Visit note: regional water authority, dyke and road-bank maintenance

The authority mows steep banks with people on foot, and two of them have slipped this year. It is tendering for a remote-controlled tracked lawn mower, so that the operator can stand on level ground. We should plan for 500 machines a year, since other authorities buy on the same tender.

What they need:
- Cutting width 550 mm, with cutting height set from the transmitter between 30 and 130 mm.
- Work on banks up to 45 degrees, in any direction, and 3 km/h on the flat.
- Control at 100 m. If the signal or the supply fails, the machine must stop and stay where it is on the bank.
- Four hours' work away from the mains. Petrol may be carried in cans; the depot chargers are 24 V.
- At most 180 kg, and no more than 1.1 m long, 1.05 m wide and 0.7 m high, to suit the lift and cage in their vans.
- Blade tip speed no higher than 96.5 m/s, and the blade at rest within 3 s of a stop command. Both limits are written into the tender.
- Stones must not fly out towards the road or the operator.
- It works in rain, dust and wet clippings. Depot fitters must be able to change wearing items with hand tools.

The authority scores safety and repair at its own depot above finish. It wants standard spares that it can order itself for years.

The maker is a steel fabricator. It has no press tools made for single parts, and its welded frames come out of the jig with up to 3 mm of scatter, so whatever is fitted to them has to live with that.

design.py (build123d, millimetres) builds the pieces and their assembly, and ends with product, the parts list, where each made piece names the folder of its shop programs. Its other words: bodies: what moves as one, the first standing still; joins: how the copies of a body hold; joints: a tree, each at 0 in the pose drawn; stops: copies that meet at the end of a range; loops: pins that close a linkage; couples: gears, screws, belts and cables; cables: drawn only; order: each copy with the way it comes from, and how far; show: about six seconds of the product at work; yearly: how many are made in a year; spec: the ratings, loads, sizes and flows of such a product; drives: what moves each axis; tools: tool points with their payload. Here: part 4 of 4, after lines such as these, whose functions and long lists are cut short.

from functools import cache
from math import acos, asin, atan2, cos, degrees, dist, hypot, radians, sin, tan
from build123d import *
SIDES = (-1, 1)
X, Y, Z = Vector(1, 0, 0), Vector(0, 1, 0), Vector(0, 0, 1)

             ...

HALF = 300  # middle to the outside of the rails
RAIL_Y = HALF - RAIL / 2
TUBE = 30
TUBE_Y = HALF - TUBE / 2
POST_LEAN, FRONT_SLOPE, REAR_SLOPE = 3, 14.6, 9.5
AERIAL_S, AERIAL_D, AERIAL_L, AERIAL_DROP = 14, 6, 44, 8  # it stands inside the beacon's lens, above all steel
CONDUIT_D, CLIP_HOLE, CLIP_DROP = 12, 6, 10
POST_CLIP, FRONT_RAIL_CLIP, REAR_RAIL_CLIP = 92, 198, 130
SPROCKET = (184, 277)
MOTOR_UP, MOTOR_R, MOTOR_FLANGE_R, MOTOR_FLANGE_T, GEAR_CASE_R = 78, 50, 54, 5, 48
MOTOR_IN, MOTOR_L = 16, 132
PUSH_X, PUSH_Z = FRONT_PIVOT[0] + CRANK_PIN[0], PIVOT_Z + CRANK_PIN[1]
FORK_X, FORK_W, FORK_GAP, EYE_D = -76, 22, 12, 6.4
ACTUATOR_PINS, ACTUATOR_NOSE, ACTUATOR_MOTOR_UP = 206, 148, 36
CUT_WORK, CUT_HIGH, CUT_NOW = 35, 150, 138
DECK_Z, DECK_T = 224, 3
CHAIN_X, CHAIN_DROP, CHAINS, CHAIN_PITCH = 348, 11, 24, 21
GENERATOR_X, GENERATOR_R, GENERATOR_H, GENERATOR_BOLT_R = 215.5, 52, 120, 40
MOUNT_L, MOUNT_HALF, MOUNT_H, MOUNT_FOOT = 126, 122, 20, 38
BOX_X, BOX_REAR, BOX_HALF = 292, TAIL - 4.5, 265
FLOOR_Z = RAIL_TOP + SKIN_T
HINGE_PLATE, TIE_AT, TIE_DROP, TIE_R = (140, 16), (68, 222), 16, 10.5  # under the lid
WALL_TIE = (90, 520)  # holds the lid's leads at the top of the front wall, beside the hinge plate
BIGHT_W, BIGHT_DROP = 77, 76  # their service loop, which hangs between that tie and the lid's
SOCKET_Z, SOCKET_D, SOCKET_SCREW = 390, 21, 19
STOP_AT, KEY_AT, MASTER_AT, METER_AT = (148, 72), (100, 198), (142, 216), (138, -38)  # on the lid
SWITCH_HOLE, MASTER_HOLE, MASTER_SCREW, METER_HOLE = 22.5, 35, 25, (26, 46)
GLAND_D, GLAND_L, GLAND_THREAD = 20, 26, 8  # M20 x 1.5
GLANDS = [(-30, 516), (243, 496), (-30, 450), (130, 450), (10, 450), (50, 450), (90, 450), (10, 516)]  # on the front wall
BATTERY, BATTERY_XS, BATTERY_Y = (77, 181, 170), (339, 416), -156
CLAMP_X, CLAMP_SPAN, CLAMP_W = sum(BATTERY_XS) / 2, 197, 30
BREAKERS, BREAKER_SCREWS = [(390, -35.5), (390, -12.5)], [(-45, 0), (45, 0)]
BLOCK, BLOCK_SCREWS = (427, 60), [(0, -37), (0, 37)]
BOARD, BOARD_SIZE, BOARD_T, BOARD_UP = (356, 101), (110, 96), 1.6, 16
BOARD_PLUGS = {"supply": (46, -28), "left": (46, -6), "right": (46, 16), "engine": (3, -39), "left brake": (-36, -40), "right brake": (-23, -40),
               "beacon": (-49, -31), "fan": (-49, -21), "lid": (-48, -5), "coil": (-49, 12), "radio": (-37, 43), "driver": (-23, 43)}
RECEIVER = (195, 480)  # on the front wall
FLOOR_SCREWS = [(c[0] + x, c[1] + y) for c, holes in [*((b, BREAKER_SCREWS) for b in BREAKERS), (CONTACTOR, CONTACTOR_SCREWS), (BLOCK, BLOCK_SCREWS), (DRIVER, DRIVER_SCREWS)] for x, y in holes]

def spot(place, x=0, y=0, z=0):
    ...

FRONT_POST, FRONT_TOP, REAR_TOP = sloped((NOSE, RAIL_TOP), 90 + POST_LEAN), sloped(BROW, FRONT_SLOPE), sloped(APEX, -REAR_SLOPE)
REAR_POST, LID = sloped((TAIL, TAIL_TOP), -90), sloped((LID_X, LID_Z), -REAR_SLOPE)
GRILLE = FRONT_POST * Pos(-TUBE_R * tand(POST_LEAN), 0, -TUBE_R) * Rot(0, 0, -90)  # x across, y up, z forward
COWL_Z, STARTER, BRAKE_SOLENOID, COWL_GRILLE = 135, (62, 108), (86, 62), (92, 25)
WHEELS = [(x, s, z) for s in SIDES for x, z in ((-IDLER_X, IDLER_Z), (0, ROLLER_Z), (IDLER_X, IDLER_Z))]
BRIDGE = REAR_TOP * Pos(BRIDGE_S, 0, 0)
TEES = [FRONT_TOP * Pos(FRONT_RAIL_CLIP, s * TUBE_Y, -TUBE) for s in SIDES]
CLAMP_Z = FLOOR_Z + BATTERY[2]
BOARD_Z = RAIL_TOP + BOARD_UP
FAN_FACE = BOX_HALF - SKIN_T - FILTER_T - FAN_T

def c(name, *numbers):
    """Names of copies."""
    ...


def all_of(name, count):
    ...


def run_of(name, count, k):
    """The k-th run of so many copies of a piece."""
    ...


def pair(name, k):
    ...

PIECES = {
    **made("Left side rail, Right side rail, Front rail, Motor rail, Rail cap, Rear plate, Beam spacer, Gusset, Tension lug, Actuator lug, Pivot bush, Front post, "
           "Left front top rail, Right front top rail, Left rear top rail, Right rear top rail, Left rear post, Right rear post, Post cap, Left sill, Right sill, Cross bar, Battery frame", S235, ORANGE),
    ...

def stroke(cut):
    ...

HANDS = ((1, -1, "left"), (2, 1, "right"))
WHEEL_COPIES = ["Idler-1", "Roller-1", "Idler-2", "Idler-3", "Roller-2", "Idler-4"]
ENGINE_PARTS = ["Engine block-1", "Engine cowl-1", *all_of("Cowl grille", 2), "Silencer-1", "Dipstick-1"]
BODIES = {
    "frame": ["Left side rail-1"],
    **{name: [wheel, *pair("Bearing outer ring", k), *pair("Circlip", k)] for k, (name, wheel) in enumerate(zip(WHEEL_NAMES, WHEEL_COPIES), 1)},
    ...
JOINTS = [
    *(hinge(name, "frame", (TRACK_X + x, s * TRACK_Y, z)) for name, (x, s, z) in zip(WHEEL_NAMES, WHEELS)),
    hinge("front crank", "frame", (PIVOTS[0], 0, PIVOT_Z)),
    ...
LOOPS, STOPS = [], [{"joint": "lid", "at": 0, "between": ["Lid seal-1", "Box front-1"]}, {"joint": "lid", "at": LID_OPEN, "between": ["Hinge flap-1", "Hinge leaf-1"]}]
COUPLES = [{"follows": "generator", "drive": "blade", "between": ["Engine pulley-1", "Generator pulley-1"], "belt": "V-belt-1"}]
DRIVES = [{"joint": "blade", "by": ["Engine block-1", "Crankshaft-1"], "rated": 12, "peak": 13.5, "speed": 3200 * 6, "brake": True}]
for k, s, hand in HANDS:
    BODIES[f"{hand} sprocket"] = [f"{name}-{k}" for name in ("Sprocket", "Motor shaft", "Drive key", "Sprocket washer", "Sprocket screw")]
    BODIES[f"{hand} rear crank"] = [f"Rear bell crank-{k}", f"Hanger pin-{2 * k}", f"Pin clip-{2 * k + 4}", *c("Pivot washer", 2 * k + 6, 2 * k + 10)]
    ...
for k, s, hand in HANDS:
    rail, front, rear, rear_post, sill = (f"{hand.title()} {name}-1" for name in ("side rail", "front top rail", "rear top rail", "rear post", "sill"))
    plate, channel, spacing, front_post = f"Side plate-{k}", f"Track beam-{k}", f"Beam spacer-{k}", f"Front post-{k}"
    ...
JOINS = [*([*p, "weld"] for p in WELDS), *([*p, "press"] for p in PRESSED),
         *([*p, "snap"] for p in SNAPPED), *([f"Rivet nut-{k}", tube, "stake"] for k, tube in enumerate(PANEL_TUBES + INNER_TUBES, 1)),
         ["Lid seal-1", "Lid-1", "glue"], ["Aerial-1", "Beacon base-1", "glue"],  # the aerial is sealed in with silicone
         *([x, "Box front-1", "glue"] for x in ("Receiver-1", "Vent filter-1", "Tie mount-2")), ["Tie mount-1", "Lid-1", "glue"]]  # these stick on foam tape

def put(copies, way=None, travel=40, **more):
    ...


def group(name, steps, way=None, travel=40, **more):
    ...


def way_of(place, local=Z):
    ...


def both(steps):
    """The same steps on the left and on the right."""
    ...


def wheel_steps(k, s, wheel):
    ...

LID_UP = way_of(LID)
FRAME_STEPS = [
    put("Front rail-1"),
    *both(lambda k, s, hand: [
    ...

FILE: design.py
DECK_STEPS = [
    put("Deck top-1"), put(all_of("Guard nut", 4), Z, 10), put(all_of("Mount nut", 4), -Z, 20), put(all_of("Chain comb", 2), -Z), put(all_of("Deck skirt", 2), -Z),
    put(all_of("Deck tube", 2), Z), put(all_of("Deck rib", 2), Z), put(all_of("Deck hanger", 4), Z),
    put(all_of("Chain", 2 * CHAINS), -Z, 30), put(all_of("Chain rod", 2), Y, 560), put(c("Chain rod nut", 1, 3), -Y, 20), put(c("Chain rod nut", 2, 4), Y, 20),
    put([*ENGINE_PARTS, "Crankshaft-1"], Z, 100), put(all_of("Engine washer", 3), -Z, 10), put(all_of("Engine bolt", 3), -Z, 30),
    *group("generator", [put("Generator mount-1"), put(["Generator-1", "Generator shaft-1"], Z, 70), put(all_of("Generator bolt", 4), -Z, 20)], path=[[0, 0, 40], [220, 0, 0]]),
    put(all_of("Mount washer", 4), Z, 10), put(all_of("Mount bolt", 4), Z, 30),
    put(["Crankshaft key-1", "Generator key-1"], X, 10), put(["Engine pulley-1", "Generator pulley-1"], -Z, 80), put("Pulley washer-1", -Z, 10), put("Pulley bolt-1", -Z, 25),
    put("Blade hub-1", -Z, 60), put("V-belt-1", in_place="wound"),  # an endless belt, laid on while the generator is slid forward
    put("Belt guard-1", -Z, 90), put(all_of("Guard bolt", 4), -Z, 20),
    put("Blade-1", -Z), put("Blade washer-1", -Z, 10), put("Centre bolt-1", -Z), put(all_of("Blade bolt", 2), -Z, 20),
]
LID_STEPS = [
    put("Lid-1"), put(pair("Hinge plate", 2), -LID_UP, 30), put(all_of("Master nut", 2), -LID_UP, 30), put(["Tie mount-1", "Lid seal-1"], -LID_UP, 30),
    put(all_of("Latch keeper", 2), X, 15), put(all_of("Keeper rivet", 4), X, 15), put(["Stop button-1", "Selector-1", "Master switch-1", "Meter-1"], LID_UP, 50),
    put(all_of("Switch nut", 2), -LID_UP, 50), put(all_of("Master screw", 2), LID_UP, 15),
    *(put([f"Hinge leaf-{k}", f"Hinge flap-{k}"], Z, 35) for k in (1, 2)), put(all_of("Flap screw", 4), LID_UP, 15),
]
ORDER = [
    *FRAME_STEPS,
    *both(lambda k, s, hand: [put(run_of("Rivet nut", 10, k), s * Y, 15), put(run_of("Rivet nut", 4, k + 5), -s * Y, 15)]),

    *(step for k, (wheel, (_, s, _)) in enumerate(zip(WHEEL_COPIES, WHEELS), 1) for step in wheel_steps(k, s, wheel)),
    *group("front crank", [put("Cross tube-1"), *both(lambda k, s, hand: [put(f"Front bell crank-{k}", s * Y, 90), put(f"Crank lever-{k}", s * Y, 20)])],
           path=[[0, 0, 12], [300, 0, 0], [0, 0, 58], [0, -700, 0]]),
    *both(lambda k, s, hand: [
        put([f"Gear case-{k}", f"Motor can-{k}", f"Motor shaft-{k}"], s * Y, 320), put(run_of("Motor bolt", 4, k), path=[[0, -s * 80, 0], [0, 0, -330]]),
        put(run_of("Motor nut", 4, k), s * Y, 20), put(f"Drive key-{k}", -s * X, 10), put(f"Sprocket-{k}", s * Y, 60),
        put(f"Sprocket washer-{k}", s * Y, 10), put(f"Sprocket screw-{k}", s * Y, 25),
        put(pair("Pivot washer", k), -Z, 45), put(f"Front pivot pin-{k}", s * Y, 95), put(f"Pin clip-{k}", -Z, 20),
        put(f"Rear pivot pin-{k}", s * Y, 85), put(f"Pivot washer-{k + 4}", -s * Y, 20), put(f"Rear bell crank-{k}", -s * Y, 20), put(f"Pin clip-{k + 2}", -Z, 20),
        *group(f"{hand} link", [put(f"Link rod-{k}"), put(f"Clevis nut-{2 * k - 1}", -X, 30), put(f"Clevis nut-{2 * k}", X, 30), put(f"Clevis-{2 * k - 1}", -X, 25), put(f"Clevis-{2 * k}", X, 25)],
               path=[[22, 0, 34], [0, 0, 20], [0, s * 90, 0]]),
        put(f"Clevis pin-{k}", s * Y, 25), put(f"Clevis clip-{k}", Z, 15),
        *group(f"{hand} actuator", [put([f"Actuator case-{k}", f"Actuator rod-{k}"]), *group(f"{hand} eye", [put(f"Rod eye-{k}"), put(f"Eye sleeve-{k}", s * Y, 45)], -X, 25),
                                    put(f"Eye screw-{k}", s * Y, 35), put(f"Eye nut-{k}", -s * Y, 15)],
               turn={"at": [PUSH_X, s * RAIL_Y, PUSH_Z], "axis": [0, -1, 0], "angle": 10}, path=[[0, 0, 20], [40, 0, 10], [0, s * 80, 0]]),
        put(f"Tail screw-{k}", s * Y), put(f"Tail nut-{k}", -s * Y, 13),
        put(f"Crank pin-{k}", s * Y, 95), put(f"Clevis clip-{k + 2}", Z, 15), put(f"Tube plug-{k}", s * Y, 15),
        put([f"Lamp-{k}", f"Lamp lens-{k}"], -way_of(GRILLE), 12), put(f"Conduit clip-{2 * k - 1}", -LID_UP, 12), put(f"Conduit clip-{2 * k}", -way_of(FRONT_POST), 12),
        put(f"Harness tee-{k}", -way_of(FRONT_TOP), 12)]),
    put(all_of("Lamp screw", 6), way_of(GRILLE), 15),
    put(all_of("Gland", len(GLANDS)), -X, 12), put(all_of("Gland nut", len(GLANDS)), path=[[9, 0, 0], [0, 0, 110]]), put(["Main breaker-1", "Breaker-1", "Contactor-1", "Terminal block-1", "Motor driver-1"], Z, 230),
    put(all_of("Floor screw", len(FLOOR_SCREWS)), Z, 230), put("Control board-1", Z, 230), put(all_of("Board screw", 4), Z, 230),
    *both(lambda k, s, hand: [put(f"Vent filter-{k}", path=[[0, -s * 10, 0], [0, 0, 160]])]),
    put("Fan-1", path=[[0, -10, 0], [0, 0, 160]]), put(all_of("Fan screw", 4), path=[[0, -40, 0], [0, 0, 160]]), put(["Receiver-1", "Tie mount-2"], path=[[20, 0, 0], [0, 0, 110]]),
    put("Charge socket-1", X), put(all_of("Socket screw", 2), X, 15),
    *both(lambda k, s, hand: group(f"stud {k}", [put(f"Clamp stud-{k}"), put(f"Stud nut-{k}", -Z, 25)], Z, 230)), put(c("Clamp nut", 1, 2), -Z, 15),
    put("Battery-1", Z, 230), put("Battery-2", Z, 230), put("Battery clamp-1", Z, 60), put(c("Clamp nut", 3, 4), Z, 15),
    *group("lid", LID_STEPS, Z, 70), put(all_of("Leaf screw", 4), -X, 15),
    *(put([f"Latch-{k}", f"Latch loop-{k}"], X, 20) for k in (1, 2)), put(all_of("Latch rivet", 4), X, 15),
    *group("deck", DECK_STEPS, -Z, 420),
    *both(lambda k, s, hand: [
        put(pair("Pivot washer", k + 3), path=[[-50, 0, 0], [0, -s * 25, 0], [-20, 0, 0], [0, 0, 350]]), put(pair("Hanger pin", k), path=[[0, -s * 27, 0], [-70, 0, 0], [0, 0, 350]]),
        put(pair("Pivot washer", k + 5), path=[[0, s * 9, 0], [-85, 0, 0], [0, 0, 350]]), put(pair("Pin clip", k + 2), -Z, 20)]),
    *group("beacon", [put("Beacon bridge-1"), put(["Beacon base-1", "Beacon lens-1"], LID_UP, 20), put(all_of("Beacon screw", 2), -LID_UP, 15), put("Aerial-1", -LID_UP, 45)], LID_UP),
    put(run_of("Cover washer", 4, 2), LID_UP, 30), *both(lambda k, s, hand: [put(pair("Bridge screw", k), path=[[0, -s * 19, 0], [0, 0, -45], [0, s * 80, 0]])]),
    put("Hood-1", way_of(FRONT_TOP), 60), put(run_of("Cover washer", 4, 1), -way_of(FRONT_TOP), 25),
    *(put(track, in_place="wound") for track in all_of("Track", 2)),  # endless, and levered over the slackened wheels
    *both(lambda k, s, hand: [
        put(pair("Hood screw", k), path=[[0, -s * 19, 0], [0, 0, -45], [0, s * 80, 0]]),
        put(f"{hand.title()} side panel-1", path=[[0, s, 0], [0, 0, 300]]), put(run_of("Panel screw", 10, k), s * Y, 15)]),
]

# ---- Cables

def cable(d, finish, *points):
    """A run through corners, each rounded to a little over three diameters; a corner is a place on the frame, or (body, place)."""
    points = [(p[0], Vector(p[1])) if isinstance(tuple(p)[0], str) else ("frame", Vector(p)) for p in points]
    ways = [(b[1] - a[1]).normalized() for a, b in zip(points, points[1:])]
    marks = [(*points[0], ways[0])]
    for (body, corner), come, go in zip(points[1:], ways, ways[1:]):
        lead = 3.3 * d * tand(come.get_angle(go) / 2)
        marks += [(body, corner - come * lead, come), (body, corner + go * lead, go)] if lead > 2 else [(body, corner, (come + go).normalized())]
    marks.append((*points[-1], ways[-1]))
    return {"d": d, "finish": finish, "through": [[body, [round(v, 2) for v in p], [round(v, 4) for v in way]] for body, p, way in marks]}


def plug(name, z=BOARD_Z + BOARD_T):
    return BOARD[0] + BOARD_PLUGS[name][0], BOARD[1] + BOARD_PLUGS[name][1], z


def arch(d, finish, start, end, z):
    """Up from one terminal, across at z, and down onto another."""
    return cable(d, finish, start, (*tuple(start)[:2], z), (*tuple(end)[:2], z), end)


def lid_at(*place):
    return "lid", spot(LID, *place)


def port(k, x, aside=0):
    """A place on the axis of a gland, or beside it where two leads share one."""
    return x, GLANDS[k][0] + aside, GLANDS[k][1]


def block_way(pole, k, z=FLOOR_Z + 28):
    """One of the six minus (-1) or plus (1) ways of the terminal block."""
    return BLOCK[0] + 7 * SIDES[k % 2], BLOCK[1] + pole * (8 + 9 * (k // 2)), z


def to_deck(k, aside, top, fall_x, y, z):
    """Out of a gland and over a standing loop, whose slack pays out as the deck goes down."""
    start = port(k, LOOP_X, aside)
    return port(k, BOX_X, aside), start, (*start[:2], top), (fall_x, (start[1] + y) / 2, top), ("deck", (fall_x, y, z))


def tied(y, z, before_wall, before_lid):
    """Through the wall's tie, down and up the service loop, and through the lid's tie: the lead's place in that one, and how far before each it turns in."""
    wall_x, wall_z, fall_y = BOX_X + TIE_DROP - z, WALL_TIE[1] - y, TIE_AT[1] - BIGHT_W - y
    top, low = spot(LID, TIE_AT[0] - before_lid, TIE_AT[1] + y, z - TIE_DROP), wall_z - BIGHT_DROP
    return ((wall_x, WALL_TIE[0] - before_wall, wall_z), (wall_x, fall_y, wall_z), (top.X, fall_y, low), (top.X, top.Y, low),
            ("lid", top), lid_at(TIE_AT[0] + 8, TIE_AT[1] + y, z - TIE_DROP))


def beside(points, offset):
    """The corners of a lead that keeps its distance from a run; offset is its place at the start."""
    points, offset = [Vector(p) for p in points], Vector(offset)
    ways, corners = [(b - a).normalized() for a, b in zip(points, points[1:])], [points[0] + offset]
    for corner, come, go in zip(points[1:], ways, ways[1:]):
        mitre = (come + go).normalized()
        corners.append(corner + offset - come * (offset.dot(mitre) / come.dot(mitre)))
        offset -= mitre * (2 * offset.dot(mitre))
    return [*corners, points[-1] + offset]


RED, DARK, MAIN, POWER, TWIN = "red rubber", "black rubber", 9.5, 6, 3.1  # leads of 25 and 10 mm2, and half the distance of two in one gland
POST_Z, SHOULDER_Z, STUD_Z, DRIVER_Z = CLAMP_Z + 8.5, FLOOR_Z + 46, FLOOR_Z + 54, FLOOR_Z + 42
MOTOR_PORT_Y, MOTOR_PORT_Z = HALF - MOTOR_IN - MOTOR_L + 30, SPROCKET[1] + MOTOR_UP + MOTOR_R + 14
LOOP_X, GENERATOR_TOP, STARTER_Z = BOX_X - GLAND_L - 21, DECK_Z + MOUNT_H + GENERATOR_H + 12, DECK_Z + 96
MAIN_IN, MAIN_OUT, CHARGE_OUT, CHARGE_IN = [(x + s * 31, y) for x, y in BREAKERS for s in (1, -1)]  # the breakers' terminals
# Supply: two batteries in series, 24 V 24 Ah. Their plus goes straight to the main breaker (125 A); the posts are under rubber boots
# Charging, 10 mm2: the generator (27.6 V, the batteries' float voltage; 40 A) and the fused socket (10 A) feed through their breaker (63 A) to the battery side of the main breaker.
# Main rail, 24 V 125 A, 25 mm2: main breaker, master switch, main relay, terminal block, motor driver; it bears both motors' 60 A and the control rail. The starter hangs on the block.
# Control rail, 24 V 10 A: from behind the master switch to the control board, which has a fuse and a suppressor, and makes 5 V for the receiver and 3.3 V for its processor and tilt sensor.
# Track motors (31 A each, 60 A peak): one H-bridge each on the motor driver, by two 10 mm2 leads. Their brakes (0.5 A each): a relay on the board, by a two-core lead each.
# Actuators (2 A each) and lamps (0.5 A each): reversing and lamp relays on the board, by the four-core side conduits and their tees.
# Starter solenoid, ignition and flywheel brake (0.5 A): two relays on the board, by the five-core engine lead. The engine runs only while current holds its brake off, so a broken lead stops it.
# Beacon, fan and meter: the board's 4 A fuse, with no diode in the way. The aerial's lead runs with the beacon's. The transmitter stays in the operator's hands
# Stop: the selector and the button's first contact cut the plus of all coils and brakes, its second contact the coils' return, and the processor compares the two.
# Either one drops the main relay, sets the track and flywheel brakes, stops the lift and grounds the ignition.
# The three leads to the lid are held only by the wall's tie and the lid's. The whole service loop between these hangs free, and is still slack with the lid on its stop
CABLES = [
    cable(MAIN, RED, (BATTERY_XS[0], BATTERY_Y - 72, POST_Z), (CLAMP_X, BATTERY_Y - 72, POST_Z + 8), (BATTERY_XS[1], BATTERY_Y - 72, POST_Z)),
    cable(MAIN, DARK, (BATTERY_XS[0], BATTERY_Y + 72, POST_Z), (345, -20, POST_Z), block_way(-1, 5, 474), block_way(-1, 5)),
    cable(MAIN, RED, (BATTERY_XS[1], BATTERY_Y + 72, POST_Z), (394, -42, POST_Z), (*MAIN_IN, 420), (*MAIN_IN, SHOULDER_Z)),
    cable(MAIN, RED, (*MAIN_OUT, SHOULDER_Z), (*MAIN_OUT, 470), *tied(5, 0, 20, 41), lid_at(MASTER_AT[0] - 15, MASTER_AT[1] + 8, -22)),
    cable(MAIN, RED, (371, 9, STUD_Z), (371, 9, 482), *tied(-5, 0, 30, 41), lid_at(MASTER_AT[0] - 17, MASTER_AT[1] - 2, -22)),
    arch(MAIN, RED, (373, 35, STUD_Z), block_way(1, 1), 412),
    arch(MAIN, RED, block_way(1, 4), (432, 178, DRIVER_Z), 399),
    cable(MAIN, DARK, block_way(-1, 1), block_way(-1, 1, 388), (448, 60, 430), (446, 215, 430), (440, 215, DRIVER_Z)),
    cable(POWER, RED, (*MAIN_IN, SHOULDER_Z + 3), (*CHARGE_OUT, SHOULDER_Z + 3)),
    cable(3.5, RED, (BOX_REAR - 20, -4, SOCKET_Z), (428, -4, SOCKET_Z), (410, -4, 408), (CHARGE_IN[0] + 5, CHARGE_IN[1] + 5, 408), (CHARGE_IN[0] + 5, CHARGE_IN[1] + 5, SHOULDER_Z)),
    cable(3.5, DARK, (BOX_REAR - 20, 4, SOCKET_Z), (420, 4, SOCKET_Z), block_way(-1, 4, 378), block_way(-1, 4)),
    arch(3.5, RED, (378, 9, STUD_Z), Vector(plug("supply")) + (0, -2.75, 0), 392),
    arch(3.5, DARK, block_way(-1, 0), Vector(plug("supply")) + (0, 2.75, 0), 368),
    *(cable(POWER, finish, start, (*start[:2], high), port(4, 330, s * TWIN), *to_deck(4, s * TWIN, 508, GENERATOR_X - 42, s * TWIN, GENERATOR_TOP + 26),
            ("deck", (GENERATOR_X, s * TWIN, GENERATOR_TOP + 26)), ("deck", (GENERATOR_X, s * TWIN, GENERATOR_TOP)))
      for s, finish, start, high in ((-1, RED, (CHARGE_IN[0] - 1, CHARGE_IN[1] - 2, SHOULDER_Z), 450), (1, DARK, block_way(-1, 2), 422))),
    *(cable(POWER, finish, start, (*start[:2], 450), port(5, 330, s * TWIN), *to_deck(5, s * TWIN, 510, 185, STARTER[1] + s * TWIN, STARTER_Z),
            ("deck", (STARTER[0] + 30, STARTER[1] + s * TWIN, STARTER_Z)))
      for s, finish, start in ((-1, DARK, block_way(-1, 3)), (1, RED, block_way(1, 2)))),
    cable(7, DARK, plug("engine"), plug("engine", 436), port(6, 325), *to_deck(6, 0, 510, 185, STARTER[1] + 14, STARTER_Z + 20), ("deck", (STARTER[0] + 27, STARTER[1] + 14, STARTER_Z + 20))),
    cable(4, DARK, ("deck", (STARTER[0] + 20, STARTER[1] - 22, STARTER_Z + 20)), ("deck", (BRAKE_SOLENOID[0] - 1, BRAKE_SOLENOID[1] + 15, STARTER_Z + 20))),
    cable(5, DARK, plug("beacon"), plug("beacon", 390), (318, 30, 420), (322, 28, 480), port(7, 322, -2), port(7, BOX_X, -2), port(7, 250, -2), spot(BRIDGE, 0, 0, -45), spot(BRIDGE)),
    cable(3, DARK, (301, RECEIVER[0] - 15, 492), (301, 60, 505), port(7, 325, 3), port(7, BOX_X, 3), port(7, 250, 3), spot(BRIDGE, AERIAL_S, 5, -42), spot(BRIDGE, AERIAL_S, 0, -AERIAL_DROP)),
    cable(3, DARK, plug("fan"), plug("fan", 372), (299, 95, 384), (299, 180, 390), (352, 218, 412), (352, FAN_FACE, 412)),
    arch(3, DARK, plug("coil"), (358, 22, FLOOR_Z + 44), 378),
    cable(3, DARK, plug("radio"), plug("radio", 400), (301, RECEIVER[0], 430), (301, RECEIVER[0], RECEIVER[1] - 23)),
    arch(4, DARK, plug("driver"), (337, 171, DRIVER_Z), 380),
    cable(5, DARK, plug("lid"), plug("lid", 400), (318, 70, 430), *tied(0, -7.5, 20, 24), lid_at(KEY_AT[0] - 4, KEY_AT[1] + 8.5, -26)),
    cable(5, DARK, lid_at(KEY_AT[0], KEY_AT[1] - 9.5, -22), lid_at(STOP_AT[0], STOP_AT[1] + 9.5, -22)),
    cable(3, DARK, lid_at(STOP_AT[0], STOP_AT[1] - 9.5, -20), lid_at(METER_AT[0], METER_AT[1] + METER_HOLE[1] / 2, -13)),
]
# Both conduits leave the box beside the batteries, which lift straight out.
CONDUIT_WAYS = [[plug("left"), plug("left", 470), (366, 40, 505), port(0, 350), port(0, BOX_X), port(0, 226), (205, -245, 512)],
                [plug("right"), plug("right", 470), (368, 158, 474), port(1, 338), port(1, BOX_X), port(1, 250)]]
MOTOR_WAYS = [[port(2, 336), (344, 25, 412), (344, 185, 412), (344, 185, DRIVER_Z)], [port(3, 350), (350, 215, 400), (350, 215, DRIVER_Z)]]  # from the glands inward
BRAKE_WAYS = [[plug("left brake"), plug("left brake", 400), (320, -30, 420)], [plug("right brake"), plug("right brake", 395), (326, 118, 420)]]
for k, s, hand in HANDS:
    gland = port(k + 1, BOX_X)
    to_motor = [gland, port(k + 1, 238), (SPROCKET[0], s * MOTOR_PORT_Y, 470), (SPROCKET[0], s * MOTOR_PORT_Y, MOTOR_PORT_Z)]
    CABLES += [cable(POWER, finish, *beside([gland, *MOTOR_WAYS[k - 1]], (0, y, 1))[:0:-1], *beside(to_motor, (0, y, 1))) for finish, y in ((RED, -TWIN), (DARK, TWIN))]
    CABLES += [cable(4, DARK, *BRAKE_WAYS[k - 1], Vector(port(k + 1, 320)) - 4 * Z, *beside(to_motor, -4 * Z))]
    under = lambda place, x: spot(place, x, s * TUBE_Y, -TUBE - CLIP_DROP)
    tee, bend = TEES[k - 1], (TUBE + CLIP_DROP) * tand((90 + POST_LEAN - FRONT_SLOPE) / 2)
    CABLES += [
        cable(CONDUIT_D, DARK, *CONDUIT_WAYS[k - 1], under(REAR_TOP, REAR_RAIL_CLIP + 35), under(REAR_TOP, REAR_RAIL_CLIP), under(REAR_TOP, 8.5), under(FRONT_TOP, FRONT_RAIL_CLIP + 12)),
        cable(CONDUIT_D, DARK, under(FRONT_TOP, FRONT_RAIL_CLIP - 12), under(FRONT_TOP, bend), under(FRONT_POST, 28), (-363, s * 203, 371)),
        cable(8, DARK, spot(tee, 0, 0, -CLIP_DROP - 12), spot(tee, 0, 0, -CLIP_DROP - 40), (-130, s * RAIL_Y, 451),
              (f"{hand} actuator", (FORK_X + 34, s * RAIL_Y, 451)), (f"{hand} actuator", (FORK_X + 34, s * RAIL_Y, PUSH_Z + ACTUATOR_MOTOR_UP + 2)),
              (f"{hand} actuator", (FORK_X + 3, s * RAIL_Y, PUSH_Z + ACTUATOR_MOTOR_UP + 2))),
    ]

LOW_CUT, HIGH_CUT = stroke(CUT_WORK), stroke(CUT_HIGH)
product = {
    "name": "Radio-controlled tracked mower",
    "yearly": 500,
    "pieces": PIECES,
    "bodies": BODIES,
    "joins": JOINS,
    "joints": JOINTS,
    "stops": STOPS,
    "loops": LOOPS,
    "couples": COUPLES,
    "drives": DRIVES,
    # It carries no load. With the deck up it tips at about 55 degrees across a slope or nose down, and at 53 nose up.
    # By the board's tilt sensor the controller holds it to 0.4 m/s from 15 degrees of pitch,
    # and stops engine and tracks at 48 nose up or 50 any other way.
    "tools": [{"on": "Blade-1", "at": [0, 0, CUT_NOW], "payload_kg": 0}],
    "cables": CABLES,
    "order": ORDER,
    "show": [
        {"light": True, "seconds": 0.3},
        {"move": {"left lift": LOW_CUT, "right lift": LOW_CUT, "blade": 1080}, "seconds": 2},
        {"move": {"left sprocket": -360, "right sprocket": -360, "blade": 2880}, "seconds": 2.5, "steady": True},
        {"move": {"left lift": HIGH_CUT, "right lift": HIGH_CUT, "left sprocket": -540, "right sprocket": -180, "blade": 3600}, "seconds": 2},
    ],
    "spec": {"grams": 150000, "size": [964, 912, 625], "volts": 24,
             "loads": [{"joint": f"{hand} sprocket", "newton_metres": 120} for _, _, hand in HANDS]},
}
